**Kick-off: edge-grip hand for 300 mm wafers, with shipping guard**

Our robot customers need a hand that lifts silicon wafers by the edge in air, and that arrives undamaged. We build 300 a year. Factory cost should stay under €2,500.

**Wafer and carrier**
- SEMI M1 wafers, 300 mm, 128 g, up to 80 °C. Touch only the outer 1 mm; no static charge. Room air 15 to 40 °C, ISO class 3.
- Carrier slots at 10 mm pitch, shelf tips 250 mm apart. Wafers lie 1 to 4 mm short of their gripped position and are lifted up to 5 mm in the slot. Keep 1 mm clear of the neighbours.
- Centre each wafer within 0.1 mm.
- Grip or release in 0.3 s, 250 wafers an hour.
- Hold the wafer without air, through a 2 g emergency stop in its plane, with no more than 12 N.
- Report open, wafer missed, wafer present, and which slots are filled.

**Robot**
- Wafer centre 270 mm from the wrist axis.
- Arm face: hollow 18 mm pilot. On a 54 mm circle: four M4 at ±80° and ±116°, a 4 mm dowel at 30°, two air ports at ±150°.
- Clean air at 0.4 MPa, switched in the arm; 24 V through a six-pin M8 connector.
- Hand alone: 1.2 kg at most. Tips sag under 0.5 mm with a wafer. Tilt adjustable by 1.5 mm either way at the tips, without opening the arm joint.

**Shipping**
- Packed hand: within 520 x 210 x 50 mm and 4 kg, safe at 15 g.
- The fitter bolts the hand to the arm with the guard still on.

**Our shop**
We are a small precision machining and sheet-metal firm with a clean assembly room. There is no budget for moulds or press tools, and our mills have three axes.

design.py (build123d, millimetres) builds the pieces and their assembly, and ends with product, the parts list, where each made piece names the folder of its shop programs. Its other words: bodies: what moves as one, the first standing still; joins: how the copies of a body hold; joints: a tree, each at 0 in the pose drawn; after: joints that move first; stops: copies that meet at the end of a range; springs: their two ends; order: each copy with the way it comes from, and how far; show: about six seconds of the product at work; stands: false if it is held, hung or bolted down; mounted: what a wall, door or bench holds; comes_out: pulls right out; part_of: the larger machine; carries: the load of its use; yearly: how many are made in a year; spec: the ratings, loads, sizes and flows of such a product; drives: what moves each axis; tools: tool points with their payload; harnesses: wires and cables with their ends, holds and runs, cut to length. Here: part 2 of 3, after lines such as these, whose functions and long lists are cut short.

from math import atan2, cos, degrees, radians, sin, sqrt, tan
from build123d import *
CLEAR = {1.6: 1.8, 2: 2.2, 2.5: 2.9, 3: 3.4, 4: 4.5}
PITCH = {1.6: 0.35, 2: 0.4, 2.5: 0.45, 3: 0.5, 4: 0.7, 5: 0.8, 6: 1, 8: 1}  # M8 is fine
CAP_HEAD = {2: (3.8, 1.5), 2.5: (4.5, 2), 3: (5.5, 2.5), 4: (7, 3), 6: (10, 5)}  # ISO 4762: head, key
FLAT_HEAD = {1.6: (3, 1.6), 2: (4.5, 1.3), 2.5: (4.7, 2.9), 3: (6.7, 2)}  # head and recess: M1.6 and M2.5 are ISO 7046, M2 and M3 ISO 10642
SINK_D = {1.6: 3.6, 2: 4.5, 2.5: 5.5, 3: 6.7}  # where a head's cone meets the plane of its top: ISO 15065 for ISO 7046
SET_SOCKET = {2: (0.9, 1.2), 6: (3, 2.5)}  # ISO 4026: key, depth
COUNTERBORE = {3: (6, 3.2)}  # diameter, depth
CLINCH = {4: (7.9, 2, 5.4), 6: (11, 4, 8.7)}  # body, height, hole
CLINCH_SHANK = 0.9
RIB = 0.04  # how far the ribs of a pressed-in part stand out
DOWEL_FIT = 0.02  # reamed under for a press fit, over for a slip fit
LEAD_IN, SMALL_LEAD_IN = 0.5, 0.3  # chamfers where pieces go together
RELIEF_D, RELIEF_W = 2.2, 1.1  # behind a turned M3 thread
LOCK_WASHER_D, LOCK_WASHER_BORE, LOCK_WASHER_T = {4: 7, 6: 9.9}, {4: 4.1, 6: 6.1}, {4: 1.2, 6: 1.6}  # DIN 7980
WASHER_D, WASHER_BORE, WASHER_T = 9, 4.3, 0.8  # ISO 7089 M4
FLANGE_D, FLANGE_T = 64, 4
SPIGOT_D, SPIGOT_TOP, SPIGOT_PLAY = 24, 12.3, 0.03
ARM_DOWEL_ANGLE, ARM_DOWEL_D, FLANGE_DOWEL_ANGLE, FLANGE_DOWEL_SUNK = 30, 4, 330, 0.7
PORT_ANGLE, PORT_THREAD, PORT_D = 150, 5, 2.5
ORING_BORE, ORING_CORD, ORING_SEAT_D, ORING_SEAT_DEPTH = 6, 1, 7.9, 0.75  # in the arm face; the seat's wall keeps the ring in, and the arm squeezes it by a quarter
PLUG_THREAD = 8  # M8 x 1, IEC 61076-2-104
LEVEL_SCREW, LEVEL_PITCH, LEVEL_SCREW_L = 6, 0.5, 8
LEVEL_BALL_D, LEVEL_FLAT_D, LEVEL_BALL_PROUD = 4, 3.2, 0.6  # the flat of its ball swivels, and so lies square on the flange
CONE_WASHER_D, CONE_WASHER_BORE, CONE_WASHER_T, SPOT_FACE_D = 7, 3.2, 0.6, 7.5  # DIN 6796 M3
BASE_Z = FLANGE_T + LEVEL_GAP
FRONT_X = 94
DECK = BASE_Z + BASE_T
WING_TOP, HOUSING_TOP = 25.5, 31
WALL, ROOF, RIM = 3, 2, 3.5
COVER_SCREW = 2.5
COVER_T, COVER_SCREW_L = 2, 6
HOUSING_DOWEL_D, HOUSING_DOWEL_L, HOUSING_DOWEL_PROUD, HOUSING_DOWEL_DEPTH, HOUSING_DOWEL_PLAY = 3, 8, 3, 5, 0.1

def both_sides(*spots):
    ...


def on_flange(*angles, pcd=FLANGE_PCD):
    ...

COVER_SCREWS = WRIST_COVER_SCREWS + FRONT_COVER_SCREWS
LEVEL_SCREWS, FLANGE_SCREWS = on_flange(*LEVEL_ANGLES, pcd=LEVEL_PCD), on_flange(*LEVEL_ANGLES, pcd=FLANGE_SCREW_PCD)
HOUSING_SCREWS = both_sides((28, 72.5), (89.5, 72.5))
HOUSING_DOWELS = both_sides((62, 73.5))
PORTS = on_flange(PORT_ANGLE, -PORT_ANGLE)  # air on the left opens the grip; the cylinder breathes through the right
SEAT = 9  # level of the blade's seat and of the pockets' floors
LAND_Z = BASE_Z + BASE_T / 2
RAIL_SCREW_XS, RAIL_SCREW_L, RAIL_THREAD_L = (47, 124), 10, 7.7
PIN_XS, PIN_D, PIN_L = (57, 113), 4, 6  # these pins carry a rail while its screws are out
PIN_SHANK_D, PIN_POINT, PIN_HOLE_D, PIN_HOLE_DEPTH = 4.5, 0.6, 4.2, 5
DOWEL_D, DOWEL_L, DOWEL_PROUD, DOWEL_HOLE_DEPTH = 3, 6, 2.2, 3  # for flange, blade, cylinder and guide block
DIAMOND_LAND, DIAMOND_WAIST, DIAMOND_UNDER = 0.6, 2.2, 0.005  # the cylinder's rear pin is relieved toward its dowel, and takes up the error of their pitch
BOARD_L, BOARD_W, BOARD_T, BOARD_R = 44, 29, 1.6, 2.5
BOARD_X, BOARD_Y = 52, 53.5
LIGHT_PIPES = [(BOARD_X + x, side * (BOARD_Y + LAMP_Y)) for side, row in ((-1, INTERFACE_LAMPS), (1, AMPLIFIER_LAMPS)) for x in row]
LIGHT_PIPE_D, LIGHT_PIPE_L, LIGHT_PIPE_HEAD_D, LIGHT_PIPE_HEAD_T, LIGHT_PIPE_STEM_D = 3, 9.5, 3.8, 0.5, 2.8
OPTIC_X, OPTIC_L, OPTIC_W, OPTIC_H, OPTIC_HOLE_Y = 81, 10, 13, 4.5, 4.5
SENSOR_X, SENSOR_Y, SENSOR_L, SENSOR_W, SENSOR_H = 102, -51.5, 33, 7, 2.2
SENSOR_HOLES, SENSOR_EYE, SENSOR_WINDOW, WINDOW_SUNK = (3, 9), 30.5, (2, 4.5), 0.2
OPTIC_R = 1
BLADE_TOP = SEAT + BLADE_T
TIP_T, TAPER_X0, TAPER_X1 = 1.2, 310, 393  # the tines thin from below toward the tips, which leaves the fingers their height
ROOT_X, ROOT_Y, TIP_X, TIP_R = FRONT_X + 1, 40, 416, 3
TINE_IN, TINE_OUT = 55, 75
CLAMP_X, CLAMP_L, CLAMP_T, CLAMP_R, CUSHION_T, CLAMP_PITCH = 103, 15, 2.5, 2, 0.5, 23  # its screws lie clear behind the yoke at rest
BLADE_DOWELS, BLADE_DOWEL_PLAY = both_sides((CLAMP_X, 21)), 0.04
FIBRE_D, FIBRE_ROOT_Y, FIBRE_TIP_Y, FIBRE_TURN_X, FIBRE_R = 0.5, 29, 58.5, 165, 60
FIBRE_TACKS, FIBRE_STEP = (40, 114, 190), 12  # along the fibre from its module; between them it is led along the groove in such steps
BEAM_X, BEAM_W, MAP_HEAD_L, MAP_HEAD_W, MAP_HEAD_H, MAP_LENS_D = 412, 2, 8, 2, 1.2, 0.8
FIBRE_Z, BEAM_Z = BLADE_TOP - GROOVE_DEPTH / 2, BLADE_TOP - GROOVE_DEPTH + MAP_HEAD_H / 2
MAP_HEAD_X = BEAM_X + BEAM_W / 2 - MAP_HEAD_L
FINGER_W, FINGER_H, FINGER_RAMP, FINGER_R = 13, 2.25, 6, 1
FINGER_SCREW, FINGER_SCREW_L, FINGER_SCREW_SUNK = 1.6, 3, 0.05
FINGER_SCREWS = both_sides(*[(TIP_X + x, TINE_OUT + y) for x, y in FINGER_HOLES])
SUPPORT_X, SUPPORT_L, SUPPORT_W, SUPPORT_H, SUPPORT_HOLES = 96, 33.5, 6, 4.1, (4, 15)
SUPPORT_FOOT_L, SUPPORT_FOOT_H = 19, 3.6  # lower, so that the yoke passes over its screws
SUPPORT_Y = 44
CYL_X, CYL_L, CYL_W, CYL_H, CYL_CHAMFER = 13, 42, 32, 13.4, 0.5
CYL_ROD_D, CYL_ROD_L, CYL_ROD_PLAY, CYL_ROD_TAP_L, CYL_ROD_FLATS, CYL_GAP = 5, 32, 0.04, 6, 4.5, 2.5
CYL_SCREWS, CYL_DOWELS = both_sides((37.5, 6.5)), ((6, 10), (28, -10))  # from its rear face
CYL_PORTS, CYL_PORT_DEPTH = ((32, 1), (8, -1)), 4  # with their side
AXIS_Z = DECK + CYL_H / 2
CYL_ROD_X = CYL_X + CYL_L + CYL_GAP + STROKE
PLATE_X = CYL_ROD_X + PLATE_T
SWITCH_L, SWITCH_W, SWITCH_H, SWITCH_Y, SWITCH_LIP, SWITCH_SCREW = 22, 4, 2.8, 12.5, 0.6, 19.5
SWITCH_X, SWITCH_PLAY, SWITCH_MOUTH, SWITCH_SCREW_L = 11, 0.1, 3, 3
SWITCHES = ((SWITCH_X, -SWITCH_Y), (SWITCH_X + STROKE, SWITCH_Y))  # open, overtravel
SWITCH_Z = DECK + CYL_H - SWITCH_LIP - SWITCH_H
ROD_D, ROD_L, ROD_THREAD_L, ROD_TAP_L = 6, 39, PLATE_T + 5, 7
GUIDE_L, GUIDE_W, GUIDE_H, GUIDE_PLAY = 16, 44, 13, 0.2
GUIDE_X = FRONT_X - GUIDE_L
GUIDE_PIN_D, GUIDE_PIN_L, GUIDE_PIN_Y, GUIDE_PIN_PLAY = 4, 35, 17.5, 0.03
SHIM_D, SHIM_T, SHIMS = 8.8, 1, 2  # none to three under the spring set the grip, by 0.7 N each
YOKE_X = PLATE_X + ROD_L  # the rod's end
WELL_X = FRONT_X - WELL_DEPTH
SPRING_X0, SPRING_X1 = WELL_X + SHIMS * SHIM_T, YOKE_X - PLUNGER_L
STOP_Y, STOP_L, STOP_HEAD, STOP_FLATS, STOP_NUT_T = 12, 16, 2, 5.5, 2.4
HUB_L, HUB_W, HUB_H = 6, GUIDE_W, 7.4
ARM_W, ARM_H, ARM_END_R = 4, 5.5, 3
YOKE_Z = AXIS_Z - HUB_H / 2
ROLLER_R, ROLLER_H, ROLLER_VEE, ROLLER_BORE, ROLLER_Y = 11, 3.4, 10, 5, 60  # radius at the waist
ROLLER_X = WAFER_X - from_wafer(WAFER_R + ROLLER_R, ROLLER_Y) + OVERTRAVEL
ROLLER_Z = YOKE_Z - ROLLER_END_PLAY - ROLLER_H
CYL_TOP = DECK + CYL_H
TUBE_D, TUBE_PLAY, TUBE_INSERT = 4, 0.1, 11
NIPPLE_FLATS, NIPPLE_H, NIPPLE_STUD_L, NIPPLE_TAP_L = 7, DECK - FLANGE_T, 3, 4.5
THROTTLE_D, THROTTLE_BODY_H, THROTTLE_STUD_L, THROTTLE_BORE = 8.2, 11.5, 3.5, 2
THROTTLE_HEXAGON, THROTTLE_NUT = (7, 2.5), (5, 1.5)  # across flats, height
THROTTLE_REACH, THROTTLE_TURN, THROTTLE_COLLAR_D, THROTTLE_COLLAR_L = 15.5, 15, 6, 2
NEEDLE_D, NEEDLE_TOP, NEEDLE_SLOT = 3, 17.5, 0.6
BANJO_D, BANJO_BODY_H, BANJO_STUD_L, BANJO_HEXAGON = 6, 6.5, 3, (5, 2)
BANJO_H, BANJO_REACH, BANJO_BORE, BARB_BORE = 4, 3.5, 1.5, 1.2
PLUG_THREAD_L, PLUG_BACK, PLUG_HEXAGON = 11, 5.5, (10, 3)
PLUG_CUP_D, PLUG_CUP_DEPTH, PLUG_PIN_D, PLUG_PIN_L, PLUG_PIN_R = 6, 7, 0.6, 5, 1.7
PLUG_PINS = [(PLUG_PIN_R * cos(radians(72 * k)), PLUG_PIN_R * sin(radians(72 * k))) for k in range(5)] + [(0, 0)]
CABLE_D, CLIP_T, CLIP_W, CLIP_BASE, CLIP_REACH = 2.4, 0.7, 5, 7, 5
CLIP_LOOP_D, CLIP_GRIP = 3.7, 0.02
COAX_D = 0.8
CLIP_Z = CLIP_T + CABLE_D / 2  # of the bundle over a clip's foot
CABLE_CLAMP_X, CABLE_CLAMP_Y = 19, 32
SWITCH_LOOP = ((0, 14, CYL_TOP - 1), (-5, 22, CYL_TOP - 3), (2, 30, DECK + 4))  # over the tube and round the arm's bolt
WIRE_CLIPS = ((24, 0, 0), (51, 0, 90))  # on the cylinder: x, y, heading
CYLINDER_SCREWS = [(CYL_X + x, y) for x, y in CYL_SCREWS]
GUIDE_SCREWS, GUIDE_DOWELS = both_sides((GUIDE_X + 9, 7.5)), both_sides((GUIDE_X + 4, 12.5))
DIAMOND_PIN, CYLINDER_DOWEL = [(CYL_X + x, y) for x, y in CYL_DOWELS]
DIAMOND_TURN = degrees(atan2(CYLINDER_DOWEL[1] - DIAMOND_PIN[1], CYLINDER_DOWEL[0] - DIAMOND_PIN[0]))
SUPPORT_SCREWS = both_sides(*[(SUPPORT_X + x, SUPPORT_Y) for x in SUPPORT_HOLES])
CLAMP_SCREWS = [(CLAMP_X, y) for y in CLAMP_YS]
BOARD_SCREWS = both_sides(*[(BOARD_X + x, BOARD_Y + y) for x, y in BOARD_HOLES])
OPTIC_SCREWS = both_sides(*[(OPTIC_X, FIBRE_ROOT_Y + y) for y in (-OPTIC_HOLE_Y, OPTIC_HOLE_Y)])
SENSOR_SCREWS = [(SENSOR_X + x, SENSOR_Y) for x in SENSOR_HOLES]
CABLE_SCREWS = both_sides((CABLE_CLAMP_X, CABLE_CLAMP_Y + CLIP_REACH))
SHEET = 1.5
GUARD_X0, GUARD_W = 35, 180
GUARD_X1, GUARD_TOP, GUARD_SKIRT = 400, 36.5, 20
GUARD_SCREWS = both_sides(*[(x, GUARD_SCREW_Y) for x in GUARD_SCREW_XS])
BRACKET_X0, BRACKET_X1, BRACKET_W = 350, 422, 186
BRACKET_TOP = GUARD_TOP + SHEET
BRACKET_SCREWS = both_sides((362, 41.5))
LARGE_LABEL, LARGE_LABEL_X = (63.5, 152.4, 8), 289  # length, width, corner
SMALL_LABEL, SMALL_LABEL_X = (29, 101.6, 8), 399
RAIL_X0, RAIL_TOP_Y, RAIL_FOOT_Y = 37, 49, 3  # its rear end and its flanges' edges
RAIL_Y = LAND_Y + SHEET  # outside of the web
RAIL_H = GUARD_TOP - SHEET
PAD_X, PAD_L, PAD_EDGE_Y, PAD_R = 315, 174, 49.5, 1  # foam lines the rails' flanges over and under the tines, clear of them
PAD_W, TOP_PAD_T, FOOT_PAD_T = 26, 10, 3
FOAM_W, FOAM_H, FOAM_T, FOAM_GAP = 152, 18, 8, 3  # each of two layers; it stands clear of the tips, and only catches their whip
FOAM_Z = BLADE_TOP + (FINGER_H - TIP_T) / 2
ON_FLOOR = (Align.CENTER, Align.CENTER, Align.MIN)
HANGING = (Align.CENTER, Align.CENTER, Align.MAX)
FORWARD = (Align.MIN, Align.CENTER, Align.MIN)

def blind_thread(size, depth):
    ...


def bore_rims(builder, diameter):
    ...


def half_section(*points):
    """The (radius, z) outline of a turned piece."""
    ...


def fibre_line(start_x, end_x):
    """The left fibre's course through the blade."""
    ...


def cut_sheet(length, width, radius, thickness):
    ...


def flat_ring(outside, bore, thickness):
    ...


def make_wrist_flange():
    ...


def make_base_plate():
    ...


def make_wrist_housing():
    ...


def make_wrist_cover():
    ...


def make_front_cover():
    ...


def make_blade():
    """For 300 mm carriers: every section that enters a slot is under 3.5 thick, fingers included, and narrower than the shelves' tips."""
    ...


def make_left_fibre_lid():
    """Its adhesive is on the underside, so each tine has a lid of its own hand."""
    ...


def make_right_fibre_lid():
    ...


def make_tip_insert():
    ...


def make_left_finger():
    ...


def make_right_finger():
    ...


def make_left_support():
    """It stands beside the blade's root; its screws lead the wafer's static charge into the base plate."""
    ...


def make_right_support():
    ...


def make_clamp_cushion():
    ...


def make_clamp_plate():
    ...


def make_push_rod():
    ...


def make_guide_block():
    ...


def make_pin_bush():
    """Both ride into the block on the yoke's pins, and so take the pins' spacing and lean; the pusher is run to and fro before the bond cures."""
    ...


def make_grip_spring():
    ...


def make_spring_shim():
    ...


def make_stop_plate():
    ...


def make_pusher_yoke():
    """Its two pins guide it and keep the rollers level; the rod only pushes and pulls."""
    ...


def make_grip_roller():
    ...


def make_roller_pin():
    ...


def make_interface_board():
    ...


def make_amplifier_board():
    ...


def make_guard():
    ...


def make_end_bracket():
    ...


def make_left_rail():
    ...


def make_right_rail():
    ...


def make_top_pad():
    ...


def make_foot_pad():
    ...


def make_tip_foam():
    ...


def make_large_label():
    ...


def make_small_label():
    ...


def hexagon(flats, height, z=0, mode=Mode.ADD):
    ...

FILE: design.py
def make_cylinder_body():
    with BuildPart() as body:
        Box(CYL_L, CYL_W, CYL_H, align=FORWARD)
        chamfer(body.edges().filter_by(Axis.X), CYL_CHAMFER)
        with Locations(*[(0, y, SWITCH_Z - DECK) for y in (SWITCH_Y, -SWITCH_Y)]):  # T-slots for the switches
            Box(CYL_L, SWITCH_W + SWITCH_PLAY, SWITCH_H, align=FORWARD, mode=Mode.SUBTRACT)
            Box(CYL_L, SWITCH_MOUTH, CYL_H, align=FORWARD, mode=Mode.SUBTRACT)
        with Locations(Pos(CYL_L, 0, CYL_H / 2) * Rot(Y=90)):
            Hole((CYL_ROD_D + CYL_ROD_PLAY) / 2, CYL_ROD_L - CYL_GAP)
        with Locations(*[(x, y, CYL_H) for x, y in CYL_SCREWS]):
            CounterBoreHole(CLEAR[3] / 2, COUNTERBORE[3][0] / 2, COUNTERBORE[3][1])
        with Locations(*CYL_DOWELS):
            Hole((DOWEL_D + DOWEL_FIT) / 2, DOWEL_HOLE_DEPTH)
        with Locations(*[Pos(x, side * CYL_W / 2, CYL_H / 2) * Rot(X=-90 * side) for x, side in CYL_PORTS]):
            Hole(3 / 2, CYL_PORT_DEPTH)
    return body.part


def make_cylinder_slide():
    with BuildPart() as slide:
        Cylinder(CYL_ROD_D / 2, CYL_ROD_L, align=HANGING)
        with GridLocations(0, CYL_ROD_FLATS + CYL_ROD_D, 1, 2):  # spanner flats
            Box(CYL_ROD_D, CYL_ROD_D, CYL_GAP, align=HANGING, mode=Mode.SUBTRACT)
        blind_thread(3, CYL_ROD_TAP_L)
    return slide.part


def make_cylinder_switch():
    with BuildPart() as switch:
        Box(SWITCH_L, SWITCH_W, SWITCH_H, align=FORWARD)
        with Locations((SWITCH_SCREW, 0)):
            Hole(2 / 2)
    return switch.part


def make_port_nipple():  # its sealing washer is drawn as part of the hexagon
    with BuildPart() as nipple:
        hexagon(NIPPLE_FLATS, NIPPLE_H)
        Cylinder(PORT_THREAD / 2, NIPPLE_STUD_L, align=HANGING)
        with Locations((0, 0, NIPPLE_H)):
            CounterBoreHole(PORT_D / 2, PORT_THREAD / 2, NIPPLE_TAP_L)
    return nipple.part


def make_speed_controller():
    """Its needle throttles the air that leaves the cylinder, and a nut locks it. Its tube lies level with the cylinder's port."""
    branch = Pos(0, 0, AXIS_Z - DECK) * Rot(Y=90)
    with BuildPart() as throttle:
        Cylinder(PORT_THREAD / 2, THROTTLE_STUD_L, align=HANGING)
        Cylinder(THROTTLE_D / 2, THROTTLE_BODY_H, rotation=(0, 0, 180), align=ON_FLOOR)
        chamfer(bore_rims(throttle, THROTTLE_D), SMALL_LEAD_IN)
        hexagon(*THROTTLE_HEXAGON, z=THROTTLE_BODY_H)
        hexagon(*THROTTLE_NUT, z=THROTTLE_BODY_H + THROTTLE_HEXAGON[1])
        Cylinder(NEEDLE_D / 2, NEEDLE_TOP, align=ON_FLOOR)
        with Locations((0, 0, NEEDLE_TOP)):
            Box(2 * NEEDLE_D, NEEDLE_SLOT, NEEDLE_SLOT, align=HANGING, mode=Mode.SUBTRACT)
        with Locations(branch):
            Cylinder(THROTTLE_D / 2 - SMALL_LEAD_IN, THROTTLE_REACH - THROTTLE_COLLAR_L, align=ON_FLOOR)
            Cylinder(THROTTLE_COLLAR_D / 2, THROTTLE_REACH, align=ON_FLOOR)
            Cylinder(PORT_D / 2, THROTTLE_REACH, align=ON_FLOOR, mode=Mode.SUBTRACT)
            with Locations((0, 0, THROTTLE_REACH)):  # the push-in socket
                Cylinder((TUBE_D + TUBE_PLAY) / 2, TUBE_INSERT, align=HANGING, mode=Mode.SUBTRACT)
        with Locations((0, 0, AXIS_Z - DECK + THROTTLE_BORE)):
            Cylinder(THROTTLE_BORE / 2, NEEDLE_TOP, align=HANGING, mode=Mode.SUBTRACT)
    return throttle.part


def make_banjo_elbow():
    with BuildPart() as elbow:
        Cylinder(3 / 2, BANJO_STUD_L, align=HANGING)
        Cylinder(BANJO_D / 2, BANJO_BODY_H, align=ON_FLOOR)
        hexagon(*BANJO_HEXAGON, z=BANJO_BODY_H)
        with Locations(Pos(0, 0, BANJO_H) * Rot(Y=-90)):  # the tube's shoulder; the barb inside the tube is left out
            Cylinder(TUBE_D / 2, BANJO_REACH, align=ON_FLOOR)
            Cylinder(BARB_BORE / 2, BANJO_REACH, align=ON_FLOOR, mode=Mode.SUBTRACT)
        Cylinder(BANJO_BORE / 2, 2 * (BANJO_H + BARB_BORE), mode=Mode.SUBTRACT)
    return elbow.part


def make_signal_plug():
    with BuildPart() as plug:
        Cylinder(PLUG_THREAD / 2, PLUG_THREAD_L, align=HANGING)
        hexagon(*PLUG_HEXAGON)
        Cylinder(PLUG_THREAD / 2, PLUG_BACK, align=ON_FLOOR)
        with Locations((0, 0, PLUG_CUP_DEPTH - PLUG_THREAD_L)):
            Cylinder(PLUG_CUP_D / 2, PLUG_CUP_DEPTH, align=HANGING, mode=Mode.SUBTRACT)
            with Locations(*PLUG_PINS):
                Cylinder(PLUG_PIN_D / 2, PLUG_PIN_L, align=HANGING)
    return plug.part


def make_fibre_module():
    with BuildPart() as module:
        add(cut_sheet(OPTIC_L, OPTIC_W, OPTIC_R, OPTIC_H))
        with Locations(*both_sides((0, OPTIC_HOLE_Y))):
            Hole(CLEAR[2] / 2)
    return module.part


def make_mapping_head():
    with BuildPart() as head:
        Box(MAP_HEAD_L, MAP_HEAD_W, MAP_HEAD_H, align=(Align.MIN, Align.CENTER, Align.CENTER))
        with Locations(Pos(BEAM_X - MAP_HEAD_X, -MAP_HEAD_W / 2) * Rot(X=90)):  # its lens looks across the fork
            Hole(MAP_LENS_D / 2, WINDOW_SUNK)
    return head.part


def make_presence_sensor():
    with BuildPart() as sensor:
        Box(SENSOR_L, SENSOR_W, SENSOR_H, align=FORWARD)
        fillet(sensor.edges().filter_by(Axis.Z), OPTIC_R)
        with Locations(*[(x, 0, SENSOR_H) for x in SENSOR_HOLES]):
            CounterSinkHole(CLEAR[2] / 2, SINK_D[2] / 2, counter_sink_angle=90)
        with Locations((SENSOR_EYE, 0, SENSOR_H)):  # its window looks up at the wafer's back
            Box(*SENSOR_WINDOW, WINDOW_SUNK, align=HANGING, mode=Mode.SUBTRACT)
    return sensor.part


def clip_loop():
    with Locations(Pos(0, 0, CLIP_Z) * Rot(Y=90)):
        Cylinder(CLIP_LOOP_D / 2, CLIP_W)
        Cylinder((CABLE_D - CLIP_GRIP) / 2, CLIP_W, mode=Mode.SUBTRACT)


def make_cable_clamp():
    with BuildPart() as clamp:
        Box(CLIP_W, CLIP_REACH + CLIP_W / 2, 2 * CLIP_T, align=(Align.CENTER, Align.MIN, Align.MIN))
        clip_loop()
        with Locations((0, CLIP_REACH)):
            Hole(CLEAR[2.5] / 2)
    return clamp.part


def make_wire_clip():
    with BuildPart() as clip:
        Box(CLIP_BASE, CLIP_BASE, CLIP_T, align=ON_FLOOR)
        clip_loop()
    return clip.part


# ======== Standard parts
def shank(size, length):
    revolve(half_section((0, -length), (0.4 * size, -length), (size / 2, size / 10 - length), (size / 2, 0), (0, 0)), Axis.Z)


def make_cap_screw(size, length):
    head, key = CAP_HEAD[size]
    with BuildPart() as screw:
        Cylinder(head / 2, size, align=ON_FLOOR)
        chamfer(screw.edges().sort_by(Axis.Z)[-1], size / 10)
        shank(size, length)
        hexagon(key, -0.55 * size, z=size, mode=Mode.SUBTRACT)
    return screw.part


def make_flat_screw(size, length):
    head, key = FLAT_HEAD[size]
    with BuildPart() as screw:
        Cone(size / 2, head / 2, (head - size) / 2, align=HANGING)
        shank(size, length)
        hexagon(key, -0.44 * size, mode=Mode.SUBTRACT)
    return screw.part


def make_cross_screw(size, length):
    head, recess = FLAT_HEAD[size]
    rim, height = (SINK_D[size] - head) / 2, (SINK_D[size] - size) / 2
    with BuildPart() as screw:
        revolve(half_section((0, -height), (size / 2, -height), (head / 2, -rim), (head / 2, 0), (0, 0)), Axis.Z)
        shank(size, length)
        with BuildSketch(Plane.XZ, Plane.YZ):
            Polygon((-recess / 2, 0), (-recess / 6, -size / 2), (recess / 6, -size / 2), (recess / 2, 0), align=None)
        extrude(amount=size / 8, both=True, mode=Mode.SUBTRACT)
    return screw.part


def make_set_screw(size, length):
    key, depth = SET_SOCKET[size]
    with BuildPart() as screw:
        shank(size, length)
        hexagon(key, -depth, mode=Mode.SUBTRACT)
    return screw.part


def make_levelling_screw():  # it stands on the flat of its ball, which is drawn as one with it
    with BuildPart() as screw:
        with Locations((0, 0, sqrt(LEVEL_BALL_D**2 - LEVEL_FLAT_D**2) / 2)):
            Sphere(LEVEL_BALL_D / 2)
        split(bisect_by=Plane.XY)
        with Locations((0, 0, LEVEL_SCREW_L)):
            add(make_set_screw(LEVEL_SCREW, LEVEL_SCREW_L - LEVEL_BALL_PROUD))
    return screw.part


def make_stop_screw():
    with BuildPart() as screw:
        hexagon(STOP_FLATS, STOP_HEAD)
        shank(3, STOP_L)
    return screw.part


def make_stop_nut():
    with BuildPart() as nut:
        hexagon(STOP_FLATS, STOP_NUT_T)
        Hole(3 / 2)
    return nut.part


def make_lock_washer(size):
    with BuildPart() as washer:
        Cylinder(LOCK_WASHER_D[size] / 2, LOCK_WASHER_T[size], align=ON_FLOOR)
        Hole(LOCK_WASHER_BORE[size] / 2)
        Box(size, size / 10, LOCK_WASHER_T[size], align=FORWARD, mode=Mode.SUBTRACT)  # its split
    return washer.part


def make_plain_washer():
    return flat_ring(WASHER_D, WASHER_BORE, WASHER_T)


def make_flange_washer():  # conical and 0.8 high when free; it is drawn pressed flat
    return flat_ring(CONE_WASHER_D, CONE_WASHER_BORE, CONE_WASHER_T)


def make_clinch_nut(size):
    body, height, hole = CLINCH[size]
    with BuildPart() as nut:
        Cylinder(body / 2, height, align=ON_FLOOR)
        Cylinder(hole / 2, CLINCH_SHANK, align=HANGING)
        Hole(size / 2)
    return nut.part


def make_pin(diameter, length):
    with BuildPart() as pin:
        Cylinder(diameter / 2, length, align=ON_FLOOR)
        chamfer(pin.edges().filter_by(GeomType.CIRCLE), diameter / 10)
    return pin.part


def make_diamond_pin():
    """Its head is g6, and bears on two lands, which lie along y."""
    head, shank_l = DOWEL_D - DIAMOND_UNDER, DOWEL_L - DOWEL_PROUD
    point_y = sqrt(head**2 - DIAMOND_LAND**2) / 2 * DIAMOND_WAIST / (DIAMOND_WAIST - DIAMOND_LAND)
    with BuildPart() as pin:
        Cylinder(DOWEL_D / 2, shank_l, align=ON_FLOOR)
        Cylinder(head / 2, DOWEL_L, align=ON_FLOOR)
        rims = pin.edges().filter_by(GeomType.CIRCLE).group_by(Axis.Z)
        chamfer(rims[0] + rims[-1], SMALL_LEAD_IN)
        with BuildSketch(Plane.XY.offset(shank_l)):
            Circle(DOWEL_D)
            Polygon((DIAMOND_WAIST / 2, 0), (0, point_y), (-DIAMOND_WAIST / 2, 0), (0, -point_y), align=None, mode=Mode.SUBTRACT)
        extrude(amount=DOWEL_PROUD, mode=Mode.SUBTRACT)
    return pin.part


def make_rail_pin():
    with BuildPart() as pin:
        Cylinder(PIN_D / 2, PIN_L, align=ON_FLOOR)
        chamfer(pin.edges().sort_by(Axis.Z)[-1], PIN_POINT)
        Cylinder(PIN_SHANK_D / 2 + RIB, SHEET, align=ON_FLOOR)  # its ribbed head of 6.1 is pressed flush into the sheet
    return pin.part


def make_light_pipe():
    with BuildPart() as pipe:
        Cylinder(LIGHT_PIPE_HEAD_D / 2, LIGHT_PIPE_HEAD_T, align=ON_FLOOR)
        Cylinder(LIGHT_PIPE_D / 2 + RIB, ROOF, align=HANGING)  # crush ribs
        Cylinder(LIGHT_PIPE_STEM_D / 2, LIGHT_PIPE_L, align=HANGING)
    return pipe.part


def make_port_seal():
    with BuildPart() as ring:
        Torus((ORING_BORE + ORING_CORD) / 2, ORING_CORD / 2)
    return ring.part


# ======== Assembly
ALONG_X, FLIPPED = Rot(Y=90), Rot(X=180)
SIDES = (1, -1)
SUNK = COUNTERBORE[3][1]

if __name__ == "__main__":
    m2x8, m3x10, m3x16, rail_screw = (make_cap_screw(*size) for size in ((2, 8), (3, 10), (3, 16), (4, RAIL_SCREW_L)))
    board_screw, guard_screw, bracket_screw = make_cap_screw(2.5, 6), make_cap_screw(6, 10), make_cap_screw(4, 8)
    flat_m3, cover_screw, housing_dowel = make_flat_screw(3, 10), make_cross_screw(COVER_SCREW, COVER_SCREW_L), make_pin(HOUSING_DOWEL_D, HOUSING_DOWEL_L)
    flat_m2, finger_screw, level_screw = make_flat_screw(2, 6), make_cross_screw(FINGER_SCREW, FINGER_SCREW_L), make_levelling_screw()
    flange_screw, flange_washer, nipple, shim = make_cap_screw(3, 12), make_flange_washer(), make_port_nipple(), make_spring_shim()
    seal, throttle, banjo, switch, set_screw = make_port_seal(), make_speed_controller(), make_banjo_elbow(), make_cylinder_switch(), make_set_screw(2, SWITCH_SCREW_L)
    stop_screw, stop_nut, roller, roller_pin = make_stop_screw(), make_stop_nut(), make_grip_roller(), make_roller_pin()
    dowel, insert, head, module = make_pin(DOWEL_D, DOWEL_L), make_tip_insert(), make_mapping_head(), make_fibre_module()
    top_pad, foot_pad, rail_pin = make_top_pad(), make_foot_pad(), make_rail_pin()
    rail_nut, guard_nut, guard_washer, lock_washer = make_clinch_nut(6), make_clinch_nut(4), make_lock_washer(6), make_lock_washer(4)
    cable_clamp, wire_clip, light_pipe = make_cable_clamp(), make_wire_clip(), make_light_pipe()
    guide_pin, pin_bush, plain_washer, foam = make_pin(GUIDE_PIN_D, GUIDE_PIN_L), make_pin_bush(), make_plain_washer(), make_tip_foam()
    on_webs = [Pos(x, side * RAIL_Y, LAND_Z) * Rot(X=-90 * side) for x in RAIL_SCREW_XS for side in SIDES]

    assembly = Compound(children=[
        Pos(0, 0, 0) * make_wrist_flange(),  # Wrist flange-1
        Pos(0, 0, BASE_Z) * make_base_plate(),  # Base plate-1
        Pos(0, 0, DECK) * make_wrist_housing(),  # Wrist housing-1
        Pos(0, 0, HOUSING_TOP) * make_wrist_cover(),  # Wrist cover-1
        Pos(0, 0, HOUSING_TOP) * make_front_cover(),  # Front cover-1
        Pos(*on_flange(FLANGE_DOWEL_ANGLE)[0], FLANGE_DOWEL_SUNK) * dowel,  # Flange dowel-1
        *[Pos(x, y, DECK - CONE_WASHER_T) * flange_washer for x, y in FLANGE_SCREWS],  # Flange washer
        *[Pos(x, y, DECK) * flange_screw for x, y in FLANGE_SCREWS],  # Flange screw
        *[Pos(x, y, FLANGE_T) * level_screw for x, y in LEVEL_SCREWS],  # Levelling screw
        *[Pos(x, y, DECK + HOUSING_DOWEL_PROUD) * FLIPPED * housing_dowel for x, y in HOUSING_DOWELS],  # Housing dowel
        *[Pos(x, y, BASE_Z + SUNK) * FLIPPED * m3x10 for x, y in HOUSING_SCREWS],  # Housing screw
        *[Pos(x, y, HOUSING_TOP + COVER_T) * cover_screw for x, y in COVER_SCREWS],  # Cover screw
        *[Pos(x, y, ORING_SEAT_DEPTH - ORING_CORD / 2) * seal for x, y in PORTS],  # Port seal
        *[Pos(x, y, FLANGE_T) * nipple for x, y in PORTS],  # Port nipple
        *[Pos(x, y, DECK) * Rot(Z=side * THROTTLE_TURN) * throttle for (x, y), side in zip(PORTS, SIDES)],  # Speed controller
        Pos(0, 0, SPIGOT_TOP) * make_signal_plug(),  # Signal plug-1

        Pos(*DIAMOND_PIN, DECK + DOWEL_PROUD - DOWEL_L) * Rot(Z=DIAMOND_TURN) * make_diamond_pin(),  # Diamond pin-1
        *[Pos(x, y, DECK + DOWEL_PROUD - DOWEL_L) * dowel for x, y in (CYLINDER_DOWEL, *GUIDE_DOWELS)],  # Gripper dowel
        Pos(CYL_X, 0, DECK) * make_cylinder_body(),  # Cylinder body-1
        Pos(CYL_ROD_X, 0, AXIS_Z) * ALONG_X * make_cylinder_slide(),  # Cylinder slide-1
        Pos(CYL_ROD_X, 0, AXIS_Z) * ALONG_X * make_stop_plate(),  # Stop plate-1
        *[Pos(x, y, CYL_TOP - SUNK) * m3x16 for x, y in CYLINDER_SCREWS],  # Cylinder screw
        *[Pos(CYL_X + x, side * CYL_W / 2, AXIS_Z) * Rot(X=-90 * side) * banjo for x, side in CYL_PORTS],  # Banjo elbow
        *[Pos(x, y, SWITCH_Z) * switch for x, y in SWITCHES],  # Cylinder switch
        *[Pos(x + SWITCH_SCREW, y, SWITCH_Z + SWITCH_SCREW_L) * set_screw for x, y in SWITCHES],  # Switch screw
        Pos(PLATE_X, 0, AXIS_Z) * ALONG_X * Rot(Z=90) * make_push_rod(),  # Push rod-1
        Pos(SPRING_X0, 0, AXIS_Z) * ALONG_X * make_grip_spring(),  # Grip spring-1
        *[Pos(WELL_X + k * SHIM_T, 0, AXIS_Z) * ALONG_X * shim for k in range(SHIMS)],  # Spring shim
        Pos(GUIDE_X, 0, DECK) * make_guide_block(),  # Guide block-1
        *[Pos(FRONT_X, side * GUIDE_PIN_Y, AXIS_Z) * Rot(Y=-90) * pin_bush for side in SIDES],  # Pin bush
        *[Pos(x, y, DECK + GUIDE_H - SUNK) * m3x16 for x, y in GUIDE_SCREWS],  # Guide screw
        *[Pos(PLATE_X + STOP_HEAD, side * STOP_Y, AXIS_Z) * Rot(Y=-90) * stop_screw for side in SIDES],  # Stop screw
        *[Pos(GUIDE_X, side * STOP_Y, AXIS_Z) * Rot(Y=-90) * stop_nut for side in SIDES],  # Stop nut
        Pos(YOKE_X, 0, YOKE_Z) * make_pusher_yoke(),  # Pusher yoke-1
        *[Pos(YOKE_X + HUB_L, side * GUIDE_PIN_Y, AXIS_Z) * Rot(Y=-90) * guide_pin for side in SIDES],  # Guide pin
        Pos(YOKE_X + HUB_L - SUNK, 0, AXIS_Z) * ALONG_X * make_cap_screw(3, 8),  # Yoke screw-1
        *[Pos(ROLLER_X, side * ROLLER_Y, ROLLER_Z) * roller for side in SIDES],  # Grip roller
        *[Pos(ROLLER_X, side * ROLLER_Y, YOKE_Z) * roller_pin for side in SIDES],  # Roller pin

        Pos(0, 0, SEAT) * make_blade(),  # Blade-1
        *[Pos(x, y, SEAT + DOWEL_PROUD - DOWEL_L) * dowel for x, y in BLADE_DOWELS],  # Blade dowel
        Pos(CLAMP_X, 0, BLADE_TOP) * make_clamp_cushion(),  # Clamp cushion-1
        Pos(CLAMP_X, 0, BLADE_TOP + CUSHION_T) * make_clamp_plate(),  # Clamp plate-1
        *[Pos(x, y, BLADE_TOP + CUSHION_T + CLAMP_T) * flat_m3 for x, y in CLAMP_SCREWS],  # Clamp screw
        Pos(SUPPORT_X, SUPPORT_Y, SEAT) * make_left_support(),  # Left support-1
        Pos(SUPPORT_X, -SUPPORT_Y, SEAT) * make_right_support(),  # Right support-1
        *[Pos(x, y, SEAT + SUPPORT_FOOT_H) * m2x8 for x, y in SUPPORT_SCREWS],  # Support screw
        *[Pos(x, y, BLADE_TOP - TIP_T) * insert for x, y in FINGER_SCREWS],  # Tip insert
        Pos(TIP_X, TINE_OUT, BLADE_TOP) * make_left_finger(),  # Left finger-1
        Pos(TIP_X, -TINE_OUT, BLADE_TOP) * make_right_finger(),  # Right finger-1
        *[Pos(x, y, BLADE_TOP + FINGER_H - FINGER_SCREW_SUNK) * finger_screw for x, y in FINGER_SCREWS],  # Finger screw
        Pos(0, 0, BLADE_TOP) * make_left_fibre_lid(),  # Left fibre lid-1
        Pos(0, 0, BLADE_TOP) * make_right_fibre_lid(),  # Right fibre lid-1
        Pos(MAP_HEAD_X, FIBRE_TIP_Y, BEAM_Z) * head,  # Mapping head-1
        Pos(MAP_HEAD_X, -FIBRE_TIP_Y, BEAM_Z) * FLIPPED * head,  # Mapping head-2

        Pos(OPTIC_X, -FIBRE_ROOT_Y, SEAT) * module,  # Mapping emitter-1
        Pos(OPTIC_X, FIBRE_ROOT_Y, SEAT) * module,  # Mapping receiver-1
        *[Pos(x, y, SEAT + OPTIC_H) * m2x8 for x, y in OPTIC_SCREWS],  # Optic screw
        Pos(SENSOR_X, SENSOR_Y, SEAT) * make_presence_sensor(),  # Presence sensor-1
        *[Pos(x, y, SEAT + SENSOR_H) * flat_m2 for x, y in SENSOR_SCREWS],  # Sensor screw
        Pos(BOARD_X, -BOARD_Y, DECK) * make_interface_board(),  # Interface board-1
        Pos(BOARD_X, BOARD_Y, DECK) * make_amplifier_board(),  # Amplifier board-1
        *[Pos(x, y, DECK + BOARD_T) * board_screw for x, y in BOARD_SCREWS],  # Board screw
        *[Pos(CABLE_CLAMP_X, side * CABLE_CLAMP_Y, DECK) * Rot(Z=90 - 90 * side) * cable_clamp for side in SIDES],  # Cable clamp
        *[Pos(x, y, DECK + 2 * CLIP_T) * board_screw for x, y in CABLE_SCREWS],  # Cable screw
        *[Pos(x, y, CYL_TOP) * Rot(Z=heading) * wire_clip for x, y, heading in WIRE_CLIPS],  # Wire clip
        *[Pos(x, y, WING_TOP) * light_pipe for x, y in LIGHT_PIPES],  # Light pipe

        Pos(GUARD_X0, 0, GUARD_TOP) * make_guard(),  # Guard-1
        Pos(RAIL_X0, 0, 0) * make_left_rail(),  # Left rail-1
        Pos(RAIL_X0, 0, 0) * make_right_rail(),  # Right rail-1
        *[Pos(x, y, RAIL_H - SHEET) * FLIPPED * rail_nut for x, y in GUARD_SCREWS],  # Rail nut

        *[Pos(x, side * RAIL_Y, LAND_Z) * Rot(X=90 * side) * rail_pin for x in PIN_XS for side in SIDES],  # Rail pin
        *[Pos(PAD_X, side * (PAD_EDGE_Y + PAD_W / 2), RAIL_H - SHEET - TOP_PAD_T) * top_pad for side in SIDES],  # Top pad
        *[Pos(PAD_X, side * (PAD_EDGE_Y + PAD_W / 2), SHEET) * foot_pad for side in SIDES],  # Foot pad
        *[place * plain_washer for place in on_webs],  # Rail washer
        *[place * Pos(Z=WASHER_T) * lock_washer for place in on_webs],  # Rail lock washer
        *[place * Pos(Z=WASHER_T + LOCK_WASHER_T[4]) * rail_screw for place in on_webs],  # Rail screw
        *[Pos(x, y, GUARD_TOP) * guard_washer for x, y in GUARD_SCREWS],  # Guard washer
        *[Pos(x, y, GUARD_TOP + LOCK_WASHER_T[6]) * guard_screw for x, y in GUARD_SCREWS],  # Guard screw
        *[Pos(x, y, GUARD_TOP - SHEET) * FLIPPED * guard_nut for x, y in BRACKET_SCREWS],  # Guard nut
        Pos(LARGE_LABEL_X, 0, GUARD_TOP) * make_large_label(),  # Large label-1
        Pos(BRACKET_X0, 0, BRACKET_TOP) * make_end_bracket(),  # End bracket-1
        *[Pos(BRACKET_X1 - SHEET - layer * FOAM_T, 0, FOAM_Z) * ALONG_X * foam for layer in (1, 2)],  # Tip foam
        Pos(SMALL_LABEL_X, 0, BRACKET_TOP) * make_small_label(),  # Small label-1
        *[Pos(x, y, BRACKET_TOP) * plain_washer for x, y in BRACKET_SCREWS],  # Plain washer
        *[Pos(x, y, BRACKET_TOP + WASHER_T) * lock_washer for x, y in BRACKET_SCREWS],  # Bracket washer
        *[Pos(x, y, BRACKET_TOP + WASHER_T + LOCK_WASHER_T[4]) * bracket_screw for x, y in BRACKET_SCREWS],  # Bracket screw
    ])


# ======== Product: what is made and bought, how it moves, its wiring and its order
UP, DOWN, FRONT, REAR, LEFT, RIGHT = [0, 0, 1], [0, 0, -1], [1, 0, 0], [-1, 0, 0], [0, 1, 0], [0, -1, 0]
UNSCREW, BRACKET_OFF, GUARD_OFF, RAIL_OFF = 10 * 360, 80, 400, 80
ALUMINIUM, BLACK, YELLOW_ZINC, PEEK_TAN = "aluminium 6061-T6", "#1c1c1e anodised", "#a89a88 zinc steel", "#b9a583 plastic"
CYLINDER = "compact air cylinder, bore 10, one rod of 5 tapped M3, stroke 10, double-acting, low friction, magnetic piston, dowel holes, ports M3"


def made(name, material, finish, **more):
    return {name: {"folder": name.lower().replace(" ", "_"), "material": material, "finish": finish, **more}}


def thread(male, size, start, end):
    return {"male": male, "d": size, "pitch": PITCH[size], "from": start, "to": end}


def copies(name, *numbers):
    return [f"{name}-{n}" for n in numbers]


def put(names, way, travel=40):
    return {"put": [names] if isinstance(names, str) else names, "from": way, "travel": travel}


def rail_copies(n):
    """What the left (1) or right (2) rail carries."""
    return [*copies("Rail nut", n, n + 2), *copies("Rail pin", n, n + 2), f"Top pad-{n}", f"Foot pad-{n}"]


def rail_steps(name, n, outward, inward):
    return [
        {"group": name.lower(), "steps": [
            {"put": [f"{name}-1"]},
            {"put": copies("Rail nut", n, n + 2), "path": [[0, 0, -3], [0, 80 * inward[1], 0]]},
            put(copies("Rail pin", n, n + 2), outward),
            put([f"Top pad-{n}", f"Foot pad-{n}"], inward, 90)]},
        put("@" + name.lower(), outward, 90),
        *[put(copies(part, n, n + 2), outward) for part in ("Rail washer", "Rail lock washer", "Rail screw")]]


RAILS = (("Left rail", 1, LEFT, RIGHT), ("Right rail", 2, RIGHT, LEFT))
BASE_DOWELS = copies("Blade dowel", 1, 2) + copies("Housing dowel", 1, 2) + copies("Gripper dowel", 1, 2, 3) + ["Diamond pin-1"]
FINGERS, SUPPORTS = ["Left finger-1", "Right finger-1"], ["Left support-1", "Right support-1"]
LIDS = ["Left fibre lid-1", "Right fibre lid-1"]


def air_tube(name, n, length):
    side, (x, y) = SIDES[n - 1], PORTS[n - 1]
    way = [cos(radians(THROTTLE_TURN)), side * sin(radians(THROTTLE_TURN)), 0]
    reach = THROTTLE_REACH - TUBE_INSERT
    seat = [x + reach * way[0], y + reach * way[1], AXIS_Z]
    barb = [CYL_X + CYL_PORTS[n - 1][0] - BANJO_REACH, side * (CYL_W / 2 + BANJO_H), AXIS_Z]
    return {"name": name, "after": "Cylinder screw-1",
            "ends": {"port": {"on": f"Speed controller-{n}", "by": "fitting", "at": seat, "out": way},
                     "cylinder": {"on": f"Banjo elbow-{n}", "by": "fitting", "at": barb, "out": REAR}},
            "runs": [["port", length, "cylinder"]],
            "cables": [{"kind": "PU hose 4x2.5", "d": TUBE_D, "from": "port", "to": "cylinder"}]}


def fibre(name, n, module):
    """It lies in the blade's groove, tacked before, between and after the two bends."""
    side, line = SIDES[n - 1], fibre_line(OPTIC_X + OPTIC_L / 2, MAP_HEAD_X)
    holds, run = {}, ["module"]
    for k, (last, along) in enumerate(zip((0, *FIBRE_TACKS), FIBRE_TACKS), 1):
        spot, way = line @ (along / line.length), line % (along / line.length)
        holds[f"tack {k}"] = {"by": "glue", "on": "Blade-1", "at": [spot.X, side * spot.Y, FIBRE_Z], "along": [way.X, side * way.Y, 0]}
        led = [line @ (at / line.length) for at in range(last + FIBRE_STEP, along - FIBRE_STEP, FIBRE_STEP)]
        run += [along - last, *[[point.X, side * point.Y, FIBRE_Z] for point in led], f"tack {k}"]
    # The fibre comes with its head, and is pushed into a collet in the module, from which it pulls out with the blade
    return {"name": name, "after": "Mapping head-2",
            "ends": {"module": {"on": module, "by": "lead", "at": [OPTIC_X + OPTIC_L / 2, side * FIBRE_ROOT_Y, FIBRE_Z], "out": FRONT, "after": "Clamp screw-1"},
                     "head": {"on": f"Mapping head-{n}", "by": "lead", "at": [MAP_HEAD_X, side * FIBRE_TIP_Y, BEAM_Z], "out": REAR}},
            "holds": holds,
            "runs": [[*run, round(line.length - FIBRE_TACKS[-1], 1), "head"]],
            "cables": [{"kind": "plastic fibre", "d": FIBRE_D, "from": "head", "to": "module"}]}


def sensor_cable(name, sensor, at, board, socket, signal, diameter, run, holds=None):
    cores = [["+24V", "1", "1", "brown", 0.015], [signal, "2", "2", "black", 0.01], ["GND", "3", "3", "blue", 0.025]]
    return {"name": name, "after": "Board screw-1",
            "ends": {"sensor": {"on": sensor, "by": "mould", "at": at, "out": REAR}, "board": {"board": board, "ref": socket}},
            "holds": holds or {},
            "runs": [["sensor", *run, "board"]],
            "cables": [{"kind": "3x0.08 cable", "d": diameter, "from": "sensor", "to": "board", "cores": cores}]}


def switch_cable(name, n, board, signal, loop, tail):
    (x, y), side = SWITCHES[n - 1], -SIDES[n - 1]
    clamp = {"by": f"Cable clamp-{3 - n}", "at": [CABLE_CLAMP_X, side * CABLE_CLAMP_Y, DECK + CLIP_Z], "along": FRONT}
    over_tube = [[along, side * across, z] for along, across, z in SWITCH_LOOP]
    return sensor_cable(name, f"Cylinder switch-{n}", [x, y, SWITCH_Z + SWITCH_H / 2], board, "J2", signal, CABLE_D,
                        [loop, *over_tube, "clamp", tail], {"clamp": clamp})


def loose_wires(name, first, second, run, nets, holds=None):
    return {"name": name, "after": "Board screw-1", "ends": {"a": first, "b": second}, "holds": holds or {},
            "runs": [["a", *run, "b"]],
            "wires": [[net, f"a.{pin}", f"b.{pin}", f"AWG28 PTFE {colour}", amps] for pin, (net, colour, amps) in enumerate(nets, 1)]}


def clip_hold(n):
    x, y, heading = WIRE_CLIPS[n - 1]
    return {"clip": {"by": f"Wire clip-{n}", "at": [x, y, CYL_TOP + CLIP_Z], "along": LEFT if heading else FRONT}}


def module_leads(module, side):
    return {"on": module, "by": "lead", "at": [OPTIC_X - OPTIC_L / 2, side * FIBRE_ROOT_Y, SEAT + OPTIC_H / 2], "out": REAR, "row": LEFT, "pitch": 1.25}


INTERFACE, AMPLIFIER = "Interface board-1", "Amplifier board-1"
PLUG_LEADS = {str(pin): [x, y, SPIGOT_TOP + PLUG_BACK] for pin, (x, y) in enumerate(PLUG_PINS, 1)}

# Supply: 24 V DC, 0.07 A, from the arm through the signal plug to the interface board (J1), fused there at 0.2 A.
# Signal plug, as on M8 sensors: 1 brown +24 V, 3 blue 0 V; 2 white open, 4 black overtravel, 5 grey present, 6 pink mapping.
# Interface board: open switch on J2, link to the amplifier board on J3, mapping emitter on J4, presence sensor on J5.
# Amplifier board: link on J1, overtravel switch on J2, mapping receiver on J3; it makes its own 5 V.
# Mapping: the interface board pulses the emitter at 5 kHz, and sends its clock along the link; the amplifier board answers only to light in step with it.
# Air: 0.4 MPa from the arm's 3/2 valve, through the flange's left port, its speed controller and tube, opens the grip.
# The cylinder's other end breathes through the right tube and port into the arm's exhaust.
# Static: wafer, dissipative supports, their screws, the base plate's bare threads and spot faces, the flange screws, and the bare flange on the arm.
HARNESSES = [
    air_tube("Release air", 1, 61.1),
    air_tube("Breather", 2, 37.2),
    fibre("Receiver fibre", 1, "Mapping receiver-1"),
    fibre("Emitter fibre", 2, "Mapping emitter-1"),
    switch_cable("Open switch", 1, INTERFACE, "OPEN", 53, 38),
    switch_cable("Overtravel switch", 2, AMPLIFIER, "OVER", 61, 38),
    sensor_cable("Presence sensor", "Presence sensor-1", [SENSOR_X, SENSOR_Y, SEAT + SENSOR_H / 2], INTERFACE, "J5", "PRESENT", 1.6, [29.8]),
    loose_wires("Arm leads", {"on": "Signal plug-1", "by": "lead", "at": [0, 0, SPIGOT_TOP + PLUG_BACK], "out": UP, "pins": PLUG_LEADS},
                {"board": INTERFACE, "ref": "J1"}, [30, "clip", 52],
                [("VIN", "brown", 0.07), ("OPEN", "white", 0.01), ("GND", "blue", 0.07), ("OVER", "black", 0.01), ("PRESENT", "grey", 0.01), ("MAP", "pink", 0.01)],
                clip_hold(1)),
    loose_wires("Board link", {"board": INTERFACE, "ref": "J3"}, {"board": AMPLIFIER, "ref": "J1"}, [43, "clip", 43],
                [("SYNC", "yellow", 0.001), ("MAP", "pink", 0.01), ("OVER", "black", 0.01), ("+24V", "brown", 0.025), ("GND", "blue", 0.025)], clip_hold(2)),
    loose_wires("Emitter leads", module_leads("Mapping emitter-1", -1), {"board": INTERFACE, "ref": "J4"}, [18],
                [("EMIT", "red", 0.02), ("SINK", "black", 0.02)]),
    {"name": "Receiver leads", "after": "Board screw-1",
     "ends": {"module": module_leads("Mapping receiver-1", 1), "board": {"board": AMPLIFIER, "ref": "J3"}},
     "runs": [["module", 16, "board"]],
     "cables": [{"kind": "coax", "d": COAX_D, "from": "module", "to": "board",
                 "cores": [["LIGHT", "1", "1", "white", 0.001], ["GND", "2", "2", "black", 0.001]]}]},  # GND is the screen
]

product = {
    "name": "Edge-grip hand of a wafer handling robot, in its shipping guard",
    "part_of": "wafer handling robot",
    "yearly": 300,
    "pieces": {
        # 17-4PH is bought as bar that is already aged to H1025, about 38 HRC: the jacks' flats bear on the flange with 125 MPa, an eighth of its yield
        **made("Wrist flange", "stainless steel 17-4PH", "stainless steel"),
        **made("Base plate", ALUMINIUM, BLACK),
        **made("Wrist housing", ALUMINIUM, BLACK),
        **made("Wrist cover", "aluminium 5052-H32", BLACK),
        **made("Front cover", "aluminium 5052-H32", BLACK),
        **made("Blade", "ceramic Al2O3", "#f0ebdc ceramic"),
        **made("Left fibre lid", "PEEK", PEEK_TAN),
        **made("Right fibre lid", "PEEK", PEEK_TAN),
        **made("Tip insert", "stainless steel 303", "stainless steel"),
        **made("Left finger", "PEEK ESD", "black plastic"),
        **made("Right finger", "PEEK ESD", "black plastic"),
        **made("Left support", "PEEK ESD", "black plastic"),
        **made("Right support", "PEEK ESD", "black plastic"),
        **made("Clamp cushion", "PEEK", PEEK_TAN),
        **made("Clamp plate", "stainless steel 304", "stainless steel"),
        **made("Push rod", "stainless steel 17-4PH", "stainless steel", threads=[thread(True, 3, [0, 0, -RELIEF_W], [0, 0, -ROD_THREAD_L])]),
        **made("Guide block", ALUMINIUM, BLACK,
               threads=[thread(False, 3, [0, side * STOP_Y, AXIS_Z - DECK], [GUIDE_L, side * STOP_Y, AXIS_Z - DECK]) for side in SIDES]),
        **made("Pin bush", "PEEK", PEEK_TAN),
        **made("Grip spring", "stainless steel 304", "stainless steel"),
        **made("Spring shim", "stainless steel 304", "stainless steel"),
        **made("Stop plate", "stainless steel 304", "stainless steel"),
        **made("Pusher yoke", ALUMINIUM, "anodised aluminium",
               threads=[thread(False, 3, [ROLLER_X - YOKE_X, side * ROLLER_Y, 0], [ROLLER_X - YOKE_X, side * ROLLER_Y, ARM_H]) for side in SIDES]),
        **made("Grip roller", "PEEK ESD", "black plastic"),
        **made("Roller pin", "stainless steel 17-4PH", "stainless steel", threads=[thread(True, 3, [0, 0, RELIEF_W], [0, 0, ARM_H])]),
        **made("Interface board", "FR4", "green plastic"),
        **made("Amplifier board", "FR4", "green plastic"),
        **made("Guard", "steel DC01", YELLOW_ZINC),
        **made("Left rail", "steel DC01", YELLOW_ZINC),
        **made("Right rail", "steel DC01", YELLOW_ZINC),
        **made("End bracket", "steel DC01", "zinc steel"),
        **made("Top pad", "foam", "dark grey foam"),
        **made("Foot pad", "foam", "dark grey foam"),
        **made("Tip foam", "foam", "dark grey foam"),
        **made("Large label", "PET", "#e3d10e plastic"),
        **made("Small label", "PET", "#e3d10e plastic"),
        "Cylinder body": {"bought": CYLINDER, "material": "aluminium", "finish": "aluminium", "grams": 45,
                          "threads": [thread(False, 3, [x, side * CYL_W / 2, CYL_H / 2], [x, side * (CYL_W / 2 - CYL_PORT_DEPTH), CYL_H / 2]) for x, side in CYL_PORTS]},
        "Cylinder slide": {"bought": CYLINDER, "material": "stainless steel", "finish": "stainless steel", "grams": 5,  # its rod
                           "threads": [thread(False, 3, [0, 0, 0], [0, 0, -CYL_ROD_TAP_L])]},
        "Cylinder switch": {"bought": "magnetic cylinder sensor 24 V 10 mA, NPN, for a 4 mm slot, with cable", "material": "plastic", "finish": "black plastic", "grams": 1,
                            "threads": [thread(False, 2, [SWITCH_SCREW, 0, 0], [SWITCH_SCREW, 0, SWITCH_H])]},
        "Cable clamp": {"bought": "nylon P-clip for 2.4 mm cable", "material": "PA6", "finish": "white plastic", "grams": 0.1},
        "Wire clip": {"bought": "self-adhesive nylon wire clip 7 x 7", "material": "PA6", "finish": "white plastic", "grams": 0.1},
        "Light pipe": {"bought": "press-in light pipe 3 x 9.5", "material": "PC", "finish": "clear", "grams": 0.1},
        # Stud and needle are brass, and the body that swivels on them is PBT
        "Speed controller": {"bought": "speed controller, elbow fitting M5 for 4 mm tube, throttling from tube to thread", "material": "brass",
                             "finish": "light grey plastic", "grams": 6, "threads": [thread(True, PORT_THREAD, [0, 0, 0], [0, 0, -THROTTLE_STUD_L])]},
        "Port nipple": {"bought": "extension fitting M5 male to M5 female, hexagon 7, with sealing washer", "material": "brass", "finish": "nickel", "grams": 2.5,
                        "threads": [thread(True, PORT_THREAD, [0, 0, 0], [0, 0, -NIPPLE_STUD_L]),
                                    thread(False, PORT_THREAD, [0, 0, NIPPLE_H], [0, 0, NIPPLE_H - NIPPLE_TAP_L])]},
        "Levelling screw": {"bought": "ball-ended thrust set screw M6x0.5 x 8, hardened flat-faced ball, polyamide locking patch DIN 267-28",
                            "material": "stainless steel", "finish": "stainless steel", "grams": 1.3,
                            "threads": [{**thread(True, LEVEL_SCREW, [0, 0, LEVEL_SCREW_L], [0, 0, LEVEL_BALL_PROUD]), "pitch": LEVEL_PITCH}]},
        "Flange washer": {"bought": "conical spring washer DIN 6796 for M3", "material": "stainless steel", "finish": "stainless steel", "grams": 0.15},
        "Banjo elbow": {"bought": "banjo hose fitting M3 for 4 mm tube", "material": "stainless steel", "finish": "stainless steel", "grams": 2,
                        "threads": [thread(True, 3, [0, 0, 0], [0, 0, -BANJO_STUD_L])]},
        "Signal plug": {"bought": "M8 panel plug, 6 pins, 30 V 1.5 A, with leads", "material": "brass", "finish": "nickel", "grams": 5,
                        "threads": [thread(True, PLUG_THREAD, [0, 0, 0], [0, 0, -PLUG_THREAD_L])]},
        "Mapping emitter": {"bought": "fibre-coupled red LED module 2 V 20 mA, with leads", "material": "plastic", "finish": "blue plastic", "grams": 1},
        "Mapping receiver": {"bought": "fibre-coupled PIN photodiode module 5 V, with leads", "material": "plastic", "finish": "black plastic", "grams": 1},
        "Mapping head": {"bought": "side-view fibre head with mirror and lens, 8 x 2 x 1.2", "material": "stainless steel", "finish": "stainless steel", "grams": 0.1},
        "Presence sensor": {"bought": "flat reflective optical sensor 24 V 15 mA, NPN, range 0.5 to 3 mm, with cable", "material": "plastic", "finish": "black plastic", "grams": 1},
        "Port seal": {"bought": "ORING 6x1", "material": "rubber FKM"},
        "Diamond pin": {"bought": "diamond locating pin 3 x 6, shank m6, head g6", "material": "stainless steel", "finish": "stainless steel", "grams": 0.3},
        "Rail pin": {"bought": "self-clinching pilot pin 4 x 6", "material": "stainless steel", "finish": "stainless steel", "grams": 0.7},
        "Guard washer": {"bought": "spring lock washer DIN 7980 for M6", "material": "stainless steel", "finish": "stainless steel", "grams": 0.6},
        **{name: {"bought": "spring lock washer DIN 7980 for M4", "material": "spring steel", "finish": "zinc steel", "grams": 0.2}
           for name in ("Bracket washer", "Rail lock washer")},
        **{name: {"bought": "ISO7089 M4", "finish": "zinc steel"} for name in ("Plain washer", "Rail washer")},
        "Rail screw": {"bought": "ISO4762 M4x10", "finish": "zinc steel"},
        "Bracket screw": {"bought": "ISO4762 M4x8", "finish": "zinc steel"},
        "Cover screw": {"bought": "cross-recessed countersunk screw ISO 7046 M2.5x6", "material": "stainless steel", "finish": "stainless steel", "grams": 0.3,
                        "threads": [thread(True, COVER_SCREW, [0, 0, (COVER_SCREW - SINK_D[COVER_SCREW]) / 2], [0, 0, -COVER_SCREW_L])]},
        "Finger screw": {"bought": "cross-recessed countersunk screw ISO 7046 M1.6x3", "material": "stainless steel", "finish": "stainless steel", "grams": 0.05,
                         "threads": [thread(True, FINGER_SCREW, [0, 0, (FINGER_SCREW - SINK_D[FINGER_SCREW]) / 2], [0, 0, -FINGER_SCREW_L])]},
        "Rail nut": {"bought": "CLINCH M6"},
        "Guard nut": {"bought": "CLINCH M4"},
        **{name: {"bought": standard, "material": "stainless steel", "finish": "stainless steel"} for name, standard in {
            "Guard screw": "ISO4762 M6x10", "Guide pin": "ISO2338 4x35", "Housing screw": "ISO4762 M3x10",
            "Flange screw": "ISO4762 M3x12", "Flange dowel": "ISO2338 3x6", "Blade dowel": "ISO2338 3x6",
            "Clamp screw": "ISO10642 M3x10", "Cylinder screw": "ISO4762 M3x16", "Guide screw": "ISO4762 M3x16",
            "Yoke screw": "ISO4762 M3x8", "Stop screw": "ISO4017 M3x16", "Stop nut": "ISO4032 M3",
            "Switch screw": "ISO4026 M2x3", "Optic screw": "ISO4762 M2x8", "Sensor screw": "ISO10642 M2x6",
            "Support screw": "ISO4762 M2x8", "Gripper dowel": "ISO2338 3x6",
            "Board screw": "ISO4762 M2.5x6", "Cable screw": "ISO4762 M2.5x6", "Housing dowel": "ISO2338 3x8"}.items()},
    },
